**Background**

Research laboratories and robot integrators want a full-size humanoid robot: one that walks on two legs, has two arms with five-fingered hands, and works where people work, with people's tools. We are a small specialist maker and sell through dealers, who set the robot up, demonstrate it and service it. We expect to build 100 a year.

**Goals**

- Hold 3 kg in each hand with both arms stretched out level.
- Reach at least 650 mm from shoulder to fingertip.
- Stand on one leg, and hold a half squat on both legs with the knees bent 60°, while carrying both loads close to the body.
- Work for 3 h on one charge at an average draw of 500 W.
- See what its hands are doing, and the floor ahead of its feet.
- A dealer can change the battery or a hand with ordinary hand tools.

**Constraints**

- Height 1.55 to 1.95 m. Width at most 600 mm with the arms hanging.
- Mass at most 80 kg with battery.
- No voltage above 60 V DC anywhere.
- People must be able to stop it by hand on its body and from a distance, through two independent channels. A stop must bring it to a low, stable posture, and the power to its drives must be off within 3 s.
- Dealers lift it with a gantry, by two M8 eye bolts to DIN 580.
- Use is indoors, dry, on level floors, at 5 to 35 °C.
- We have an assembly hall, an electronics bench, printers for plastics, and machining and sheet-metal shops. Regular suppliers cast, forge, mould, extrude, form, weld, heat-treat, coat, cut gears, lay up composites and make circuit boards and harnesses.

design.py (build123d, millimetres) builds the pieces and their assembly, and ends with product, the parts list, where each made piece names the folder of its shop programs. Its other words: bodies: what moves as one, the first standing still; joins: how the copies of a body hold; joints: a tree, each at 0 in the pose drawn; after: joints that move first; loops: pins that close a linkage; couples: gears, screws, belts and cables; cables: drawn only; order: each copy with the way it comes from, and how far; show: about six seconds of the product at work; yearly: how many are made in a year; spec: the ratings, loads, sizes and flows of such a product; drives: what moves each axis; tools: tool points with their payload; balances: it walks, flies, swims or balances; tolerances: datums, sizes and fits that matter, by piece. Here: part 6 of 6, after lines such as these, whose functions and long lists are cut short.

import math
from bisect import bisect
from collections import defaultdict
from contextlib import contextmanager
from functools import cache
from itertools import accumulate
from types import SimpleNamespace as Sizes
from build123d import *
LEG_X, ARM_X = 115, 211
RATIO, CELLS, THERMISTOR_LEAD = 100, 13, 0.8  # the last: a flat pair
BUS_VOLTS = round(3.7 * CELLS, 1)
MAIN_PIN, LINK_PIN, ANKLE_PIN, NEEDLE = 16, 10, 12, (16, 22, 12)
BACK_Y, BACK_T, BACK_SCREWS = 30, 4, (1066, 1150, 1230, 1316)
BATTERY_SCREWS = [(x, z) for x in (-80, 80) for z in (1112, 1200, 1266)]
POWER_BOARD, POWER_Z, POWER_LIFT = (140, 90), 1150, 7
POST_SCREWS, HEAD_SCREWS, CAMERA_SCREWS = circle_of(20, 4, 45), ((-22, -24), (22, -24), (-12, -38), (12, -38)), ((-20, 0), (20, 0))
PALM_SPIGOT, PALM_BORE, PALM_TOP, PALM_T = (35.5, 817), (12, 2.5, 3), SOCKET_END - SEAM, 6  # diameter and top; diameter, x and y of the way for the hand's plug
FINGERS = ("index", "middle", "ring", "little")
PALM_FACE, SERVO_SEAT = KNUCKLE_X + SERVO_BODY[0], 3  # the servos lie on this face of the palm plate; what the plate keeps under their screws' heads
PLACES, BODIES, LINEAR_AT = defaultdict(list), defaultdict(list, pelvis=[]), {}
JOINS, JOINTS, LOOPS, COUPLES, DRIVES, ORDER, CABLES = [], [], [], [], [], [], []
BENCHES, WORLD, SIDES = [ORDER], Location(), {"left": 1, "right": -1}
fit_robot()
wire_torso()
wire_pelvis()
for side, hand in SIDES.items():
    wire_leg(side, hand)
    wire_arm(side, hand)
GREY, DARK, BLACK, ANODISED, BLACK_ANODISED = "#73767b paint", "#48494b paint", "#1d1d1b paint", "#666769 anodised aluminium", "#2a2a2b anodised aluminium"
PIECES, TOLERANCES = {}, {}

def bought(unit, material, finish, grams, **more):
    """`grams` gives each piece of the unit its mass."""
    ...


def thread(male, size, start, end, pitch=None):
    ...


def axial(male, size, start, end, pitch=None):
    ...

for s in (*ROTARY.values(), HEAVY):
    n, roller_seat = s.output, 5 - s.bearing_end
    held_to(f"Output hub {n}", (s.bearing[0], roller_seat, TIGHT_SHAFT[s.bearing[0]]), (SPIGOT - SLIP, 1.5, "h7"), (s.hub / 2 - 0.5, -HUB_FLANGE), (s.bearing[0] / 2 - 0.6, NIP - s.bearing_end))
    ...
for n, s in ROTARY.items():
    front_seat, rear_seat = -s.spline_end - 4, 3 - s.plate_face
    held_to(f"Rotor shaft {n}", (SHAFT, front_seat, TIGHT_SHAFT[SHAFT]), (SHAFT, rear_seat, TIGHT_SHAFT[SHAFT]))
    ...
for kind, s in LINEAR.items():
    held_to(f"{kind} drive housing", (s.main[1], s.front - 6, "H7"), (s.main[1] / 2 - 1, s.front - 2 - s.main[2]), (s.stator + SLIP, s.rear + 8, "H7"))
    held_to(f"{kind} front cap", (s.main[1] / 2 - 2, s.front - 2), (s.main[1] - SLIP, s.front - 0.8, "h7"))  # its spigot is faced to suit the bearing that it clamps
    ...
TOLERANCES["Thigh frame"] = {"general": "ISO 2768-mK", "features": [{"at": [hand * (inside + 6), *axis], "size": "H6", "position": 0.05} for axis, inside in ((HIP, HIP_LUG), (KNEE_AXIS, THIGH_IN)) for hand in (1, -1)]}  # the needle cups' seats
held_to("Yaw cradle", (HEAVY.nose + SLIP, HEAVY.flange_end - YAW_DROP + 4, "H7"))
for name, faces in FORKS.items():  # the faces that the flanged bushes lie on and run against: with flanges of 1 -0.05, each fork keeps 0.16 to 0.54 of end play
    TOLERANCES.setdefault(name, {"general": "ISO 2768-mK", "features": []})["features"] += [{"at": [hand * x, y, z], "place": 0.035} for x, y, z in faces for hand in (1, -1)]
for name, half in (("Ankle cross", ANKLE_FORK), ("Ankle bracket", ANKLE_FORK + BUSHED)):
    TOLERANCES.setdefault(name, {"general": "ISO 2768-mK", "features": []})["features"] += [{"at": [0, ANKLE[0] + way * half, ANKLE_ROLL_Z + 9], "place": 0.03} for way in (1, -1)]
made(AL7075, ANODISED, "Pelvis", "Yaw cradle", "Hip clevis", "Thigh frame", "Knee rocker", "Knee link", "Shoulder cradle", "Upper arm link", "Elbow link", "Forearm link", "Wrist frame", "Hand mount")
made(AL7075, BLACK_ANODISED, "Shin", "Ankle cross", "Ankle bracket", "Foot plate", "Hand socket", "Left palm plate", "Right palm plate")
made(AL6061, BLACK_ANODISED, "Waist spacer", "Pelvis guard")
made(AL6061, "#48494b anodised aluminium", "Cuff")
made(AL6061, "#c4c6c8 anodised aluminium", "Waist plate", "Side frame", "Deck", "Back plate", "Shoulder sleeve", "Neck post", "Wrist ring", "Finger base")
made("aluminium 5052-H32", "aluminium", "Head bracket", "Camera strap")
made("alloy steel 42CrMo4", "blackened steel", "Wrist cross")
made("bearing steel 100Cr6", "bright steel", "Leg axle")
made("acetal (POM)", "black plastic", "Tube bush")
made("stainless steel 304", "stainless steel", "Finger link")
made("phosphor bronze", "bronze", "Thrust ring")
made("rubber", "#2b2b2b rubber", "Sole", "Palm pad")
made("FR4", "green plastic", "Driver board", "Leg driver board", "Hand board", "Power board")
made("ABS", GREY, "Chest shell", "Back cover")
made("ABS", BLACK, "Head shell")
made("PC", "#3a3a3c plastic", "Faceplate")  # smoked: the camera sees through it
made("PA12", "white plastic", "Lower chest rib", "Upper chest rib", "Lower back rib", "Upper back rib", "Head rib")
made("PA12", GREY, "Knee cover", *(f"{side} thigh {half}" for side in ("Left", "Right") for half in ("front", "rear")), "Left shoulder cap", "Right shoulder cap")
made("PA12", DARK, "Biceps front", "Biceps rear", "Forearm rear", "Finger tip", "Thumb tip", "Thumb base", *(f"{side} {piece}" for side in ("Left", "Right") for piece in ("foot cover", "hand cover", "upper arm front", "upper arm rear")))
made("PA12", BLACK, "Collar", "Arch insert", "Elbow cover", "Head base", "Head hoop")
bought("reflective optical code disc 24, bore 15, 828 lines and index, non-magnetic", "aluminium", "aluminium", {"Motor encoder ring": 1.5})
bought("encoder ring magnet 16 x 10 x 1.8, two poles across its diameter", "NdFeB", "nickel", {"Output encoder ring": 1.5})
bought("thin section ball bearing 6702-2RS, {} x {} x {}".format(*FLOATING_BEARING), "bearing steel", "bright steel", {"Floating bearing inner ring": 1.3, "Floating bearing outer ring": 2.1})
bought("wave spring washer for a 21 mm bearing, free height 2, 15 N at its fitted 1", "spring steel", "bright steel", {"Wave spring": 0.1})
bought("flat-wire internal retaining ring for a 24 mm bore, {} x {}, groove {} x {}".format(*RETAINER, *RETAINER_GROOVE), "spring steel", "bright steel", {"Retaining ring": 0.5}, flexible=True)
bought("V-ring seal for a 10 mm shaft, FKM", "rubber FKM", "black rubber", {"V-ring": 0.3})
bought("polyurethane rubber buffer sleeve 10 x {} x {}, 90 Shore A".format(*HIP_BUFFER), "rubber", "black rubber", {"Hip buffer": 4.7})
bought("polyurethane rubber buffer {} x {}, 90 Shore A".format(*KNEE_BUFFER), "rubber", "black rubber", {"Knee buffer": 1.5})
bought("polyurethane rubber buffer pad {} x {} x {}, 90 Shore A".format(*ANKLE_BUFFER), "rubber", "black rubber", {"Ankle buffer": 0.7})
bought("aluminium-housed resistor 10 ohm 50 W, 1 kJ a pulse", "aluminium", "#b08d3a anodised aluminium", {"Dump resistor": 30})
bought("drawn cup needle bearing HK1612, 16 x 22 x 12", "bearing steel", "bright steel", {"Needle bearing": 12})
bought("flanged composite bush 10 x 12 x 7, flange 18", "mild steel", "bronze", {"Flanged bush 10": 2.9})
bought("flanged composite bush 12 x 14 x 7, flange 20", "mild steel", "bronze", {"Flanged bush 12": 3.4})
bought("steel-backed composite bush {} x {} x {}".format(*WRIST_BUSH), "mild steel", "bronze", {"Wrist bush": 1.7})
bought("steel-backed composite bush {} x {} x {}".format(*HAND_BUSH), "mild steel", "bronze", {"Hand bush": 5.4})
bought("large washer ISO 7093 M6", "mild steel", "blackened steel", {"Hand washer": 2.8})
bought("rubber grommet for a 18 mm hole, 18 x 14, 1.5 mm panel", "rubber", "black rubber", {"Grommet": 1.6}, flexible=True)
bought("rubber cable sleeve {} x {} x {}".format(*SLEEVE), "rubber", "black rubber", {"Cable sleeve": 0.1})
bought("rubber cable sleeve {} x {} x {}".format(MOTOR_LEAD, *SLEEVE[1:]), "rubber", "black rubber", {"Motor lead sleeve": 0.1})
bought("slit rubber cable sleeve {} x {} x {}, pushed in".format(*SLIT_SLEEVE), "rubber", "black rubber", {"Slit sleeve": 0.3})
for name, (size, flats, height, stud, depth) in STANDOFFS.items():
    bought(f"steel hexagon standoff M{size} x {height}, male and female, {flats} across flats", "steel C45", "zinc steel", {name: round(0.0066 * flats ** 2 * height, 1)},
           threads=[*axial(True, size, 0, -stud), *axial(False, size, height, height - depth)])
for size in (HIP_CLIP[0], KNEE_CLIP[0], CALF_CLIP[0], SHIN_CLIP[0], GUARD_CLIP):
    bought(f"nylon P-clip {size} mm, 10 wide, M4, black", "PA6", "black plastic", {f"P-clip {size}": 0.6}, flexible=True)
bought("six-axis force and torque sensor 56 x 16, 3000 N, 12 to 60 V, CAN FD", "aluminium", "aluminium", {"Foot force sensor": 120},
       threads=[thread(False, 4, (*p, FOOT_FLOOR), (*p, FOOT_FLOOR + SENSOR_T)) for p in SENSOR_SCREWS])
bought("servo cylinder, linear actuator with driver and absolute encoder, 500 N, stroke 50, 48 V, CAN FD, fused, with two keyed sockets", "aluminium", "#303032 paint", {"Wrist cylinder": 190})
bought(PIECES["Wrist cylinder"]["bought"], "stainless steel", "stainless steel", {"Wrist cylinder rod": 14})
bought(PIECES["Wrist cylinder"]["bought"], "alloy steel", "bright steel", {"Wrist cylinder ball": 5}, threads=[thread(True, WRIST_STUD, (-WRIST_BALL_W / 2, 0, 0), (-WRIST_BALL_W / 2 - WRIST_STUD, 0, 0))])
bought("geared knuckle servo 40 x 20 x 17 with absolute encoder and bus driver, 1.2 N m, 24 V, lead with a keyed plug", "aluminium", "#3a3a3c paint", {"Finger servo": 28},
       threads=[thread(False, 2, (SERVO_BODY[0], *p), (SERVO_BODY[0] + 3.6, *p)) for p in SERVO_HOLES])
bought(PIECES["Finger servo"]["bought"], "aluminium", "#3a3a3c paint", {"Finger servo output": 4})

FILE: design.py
bought(f"lithium-ion battery pack {CELLS}S, {BUS_VOLTS} V 37 Ah in an aluminium case, with protection circuit, thermistor, fuse, charging port and switch input", "aluminium", "#25262a plastic", {"Battery": 9200},
       threads=[thread(False, 5, (x, BACK_Y, z), (x, BACK_Y - 10, z)) for x, z in BATTERY_SCREWS])
bought("embedded computer with heat sink, eight CAN FD ports, two USB 3 ports and Ethernet on crimp plugs, Wi-Fi and four digital inputs, 24 V 40 W", "aluminium", "#2a2a2b paint", {"Computer": 620})
bought("cooling fan, 40 mm, 24 V 1.2 W", "PBT-GF30", "black plastic", {"Fan": 14})
bought("inertial sensor, 6 axes, 12 to 60 V, CAN FD", "aluminium", ANODISED, {"Inertial sensor": 20})
bought("fused junction box, 60 V 60 A, eight outlets with strain relief: fuses 4 x 15 A, 2 x 10 A, 7.5 A and 1 A", "PA6-GF30", "black plastic", {"Junction box": 90})
bought("stereo depth camera 60 x 20 x 18, USB 3, 5 V 2 W", "aluminium", "#1a1a1a plastic", {"Depth camera": 40}, threads=[thread(False, 3, (*p, 0), (*p, 5)) for p in CAMERA_SCREWS])
bought("flexible LED light strip, 4 x 2, 24 V 2 W", "TPU", "white plastic", {"Light strip": 4})
bought("speaker 28 mm, 8 ohm 2 W", "mild steel", "black plastic", {"Speaker": 8})
bought("short-body emergency stop button for a 22.3 hole, 2 NC", "PA6", "red plastic", {"Stop button": 45}, threads=axial(True, 22, 0, -28, 1))
bought("panel nut M22 x 1", "PA6", "black plastic", {"Stop button nut": 2}, threads=axial(False, 22, 0, 6, 1))
bought("panel push button 16 mm, latching, flush, 3 A", "stainless steel", "stainless steel", {"Power button": 14}, threads=axial(True, 16, 0, -15, 1))
bought("panel socket 16 mm, keyed, 2 shrouded contacts, 125 V 7 A", "zinc", "nickel", {"Charging socket": 12}, threads=axial(True, 16, 0, -12, 1))
bought("panel socket 16 mm, X-coded, 8 contacts, Ethernet", "zinc", "nickel", {"Service socket": 12}, threads=axial(True, 16, 0, -12, 1))
bought("radio emergency stop receiver with its hand-held sender, two force-guided contacts that open on the sender's button or on loss of the link, inner antenna, 24 V 2 W", "PC", "#d8b21a plastic", {"Stop receiver": 45})
bought("thermal fuse 102 deg C, 15 A, 60 V DC, in an insulated lug for an M3 screw", "brass", "nickel", {"Thermal fuse": 2})
bought("USB-C plug, moulded on the camera's lead", "PA6", "black plastic", {"Camera plug": 3})
bought("panel nut M16 x 1", "brass", "nickel", {"Panel nut": 2}, threads=axial(False, 16, 0, 3, 1))
bought(f"aluminium spacer 3.2 x 6 x {POWER_LIFT}", "aluminium", "aluminium", {"Spacer": 0.3})
PIECES.update({f"Rotor bearing {ring} ring": {"bought": "BEARING 6802"} for ring in ("inner", "outer")})
PIECES["Encoder magnet"] = {"bought": "MAGNET 6x2"}
PIECES["Insert M3"] = {"bought": "INSERT M3x4"}
for name in PLACES:
    kind, _, size = name.rpartition(" ")
    if kind == "Pin":
        diameter, length = map(int, size.split("x"))
        PIECES[name] = {"bought": f"hardened dowel pin {diameter} {'h6' if diameter >= LINK_PIN else 'm6'} x {length}, steel, ISO 8734", "material": "bearing steel", "finish": "bright steel"}
    elif standard := {"Screw": "ISO4762", "Button screw": "ISO7380", "Countersunk screw": "ISO10642", "Set screw": "ISO4026", "Jam nut": "ISO4035", "Nut": "ISO7040"}.get(kind):
        PIECES[name] = {"bought": f"{standard} {size}", "finish": "blackened steel"}


def both(pose):
    return {f"{side} {name}": value for side in SIDES for name, value in pose.items()}


def grip(angle):
    return both({**{f"{finger} finger": angle for finger in FINGERS}, "thumb": angle / 2})


def stride(swings, stands):
    lifted = {"hip pitch": 55, "hip roll": 6, "hip yaw": 10, "knee": 85, "ankle pitch": 15, "ankle roll": 8, "shoulder pitch": -20, "shoulder roll": 12, "elbow": 20}
    planted = {**dict.fromkeys(lifted, 0), "shoulder pitch": 30, "shoulder roll": 12, "elbow": 50}
    return REST | {f"{side} {name}": value for side, pose in ((swings, lifted), (stands, planted)) for name, value in pose.items()}


# The hands hang close to the thighs, and the calves close to each other: these joints have their whole range once the neighbour has made way
MAKE_WAY = {f"{side} {name}": {f"{side} shoulder roll": 30} for side in SIDES for name in ("wrist pitch", "wrist yaw", "thumb swing")}
MAKE_WAY |= {f"{side} hip roll": {**both({"shoulder roll": 60}), f"{other} hip roll": 15} for side, other in zip(SIDES, reversed(SIDES))}
REST = {drive["joint"]: 0 for drive in DRIVES}
REACH = {**REST, **both({"shoulder pitch": 35, "shoulder roll": 12, "arm yaw": -10, "elbow": 60, "forearm roll": 20}), "waist yaw": 35, "neck yaw": 30}
HOLD = {**REACH, **grip(55), **both({"wrist pitch": 15, "wrist yaw": -12, "thumb swing": 15})}
CARRY = {**HOLD, **both({"shoulder pitch": 60, "elbow": 75}), "waist yaw": -35, "waist roll": 6, "neck yaw": -35}
product = {
    "name": "Full-size bipedal humanoid robot",
    "yearly": 100,
    "pieces": PIECES,
    "bodies": dict(BODIES),
    "joins": JOINS,
    "tolerances": TOLERANCES,
    "joints": [{**one, "after": MAKE_WAY[one["name"]]} if one["name"] in MAKE_WAY else one for one in JOINTS],
    "loops": LOOPS,
    "couples": COUPLES,
    # Hip pitch, knee, ankle and wrist work through levers, so their torque changes with the angle; these are the figures at mid-range
    "drives": DRIVES,
    "tools": [{"on": f"{side.title()} palm plate-1", "at": [hand * (ARM_X + PALM_FACE - PALM_T), 0, 770], "payload_kg": 3} for side, hand in SIDES.items()],
    "balances": True,
    # Supply: the power button switches the battery's protection circuit on, and the charging socket feeds its charging port. The battery gives 48.1 V (54.6 V when full) and 40 A to the power board's main fuse. Behind it lie
    # - the drives' rail, 48.1 V 40 A, through two switches in series, one for each channel of the stop circuit. Above 57.6 V a chopper loads it with the dump resistor, through a 2.5 A time-lag fuse and the thermal fuse
    #   on the resistor's foot; at 60 V the drivers stop feeding back. Its outlets:
    #     30 A, two cores of 4 mm2 through the waist to the junction box. This has a fuse for each cable that leaves it: 15 A for each wall of a thigh (hip or knee, and one calf drive), 10 A for each
    #       hip's roll and yaw, 7.5 A for the waist's, 1 A for the inertial sensor. A foot sensor gets 12 V through 0.5 A from its leg's last board;
    #     10 A for each arm: shoulder pitch and roll, arm yaw, elbow and forearm roll, in at one plug of each board and out at the other, on two contacts a pole; then in and out of the two wrist cylinders, which have
    #       their own drivers, encoders and fuses, to the hand board. That makes 24 V behind a 2 A fuse, and has a socket and a 0.5 A fuse for each finger servo; 5 A for the neck;
    # - 24 V 5 A, ahead of those switches: computer, fans, light strip and the remote stop's receiver.
    # Each of the 17 driver boards gives 10 A to one motor, 13 A at peak, on two leads of 0.35 mm2 and two contacts a phase; it feeds the brake, and reads the two encoder rings and the thermistor.
    # Each of the 8 leg driver boards gives 10 A, 25 A at peak, through a lead of 3 x 1 mm2; encoder and thermistor have a screened lead of their own.
    # In each channel of the stop circuit a contact of the stop button and one of the remote stop lie in series. Either tells the computer at once, which crouches the robot, leaning forward, until hips, knees and ankles rest
    # on their buffers; 2 s later the switches open whatever it has done, and the rotary drives' brakes shut. The linear drives have no brakes, so for trials and for service the robot hangs by its hoist sockets.
    # The computer has eight CAN FD buses, each a line with 120 ohm in its last plug or socket: two arms, neck, two hips, two legs, and the waist with the inertial sensor. Cameras, speaker and service socket hang on the computer.
    # Ties that hold the cables to the frames, and the sleeves of the leads inside the drives, are left out
    "cables": CABLES,
    # Every thread in metal gets medium thread lock, and the housings' joints at the circular spline get flange sealant. The rod ends are set in line and locked by their nuts.
    # A cable that passes a bore is threaded through with its contacts crimped on, and these are then clicked into the plug's housing; the head camera's lead goes in from above, with the computer's end first
    "order": ORDER,
    "show": [{"move": pose, "seconds": seconds} for pose, seconds in ((stride("left", "right"), 1), (stride("right", "left"), 1), (REACH, 1), (HOLD, 0.5), (CARRY, 1), (REST, 1))],
    "spec": {"grams": 70000, "volts": BUS_VOLTS, "watts": 500, "run_hours": 3},
}
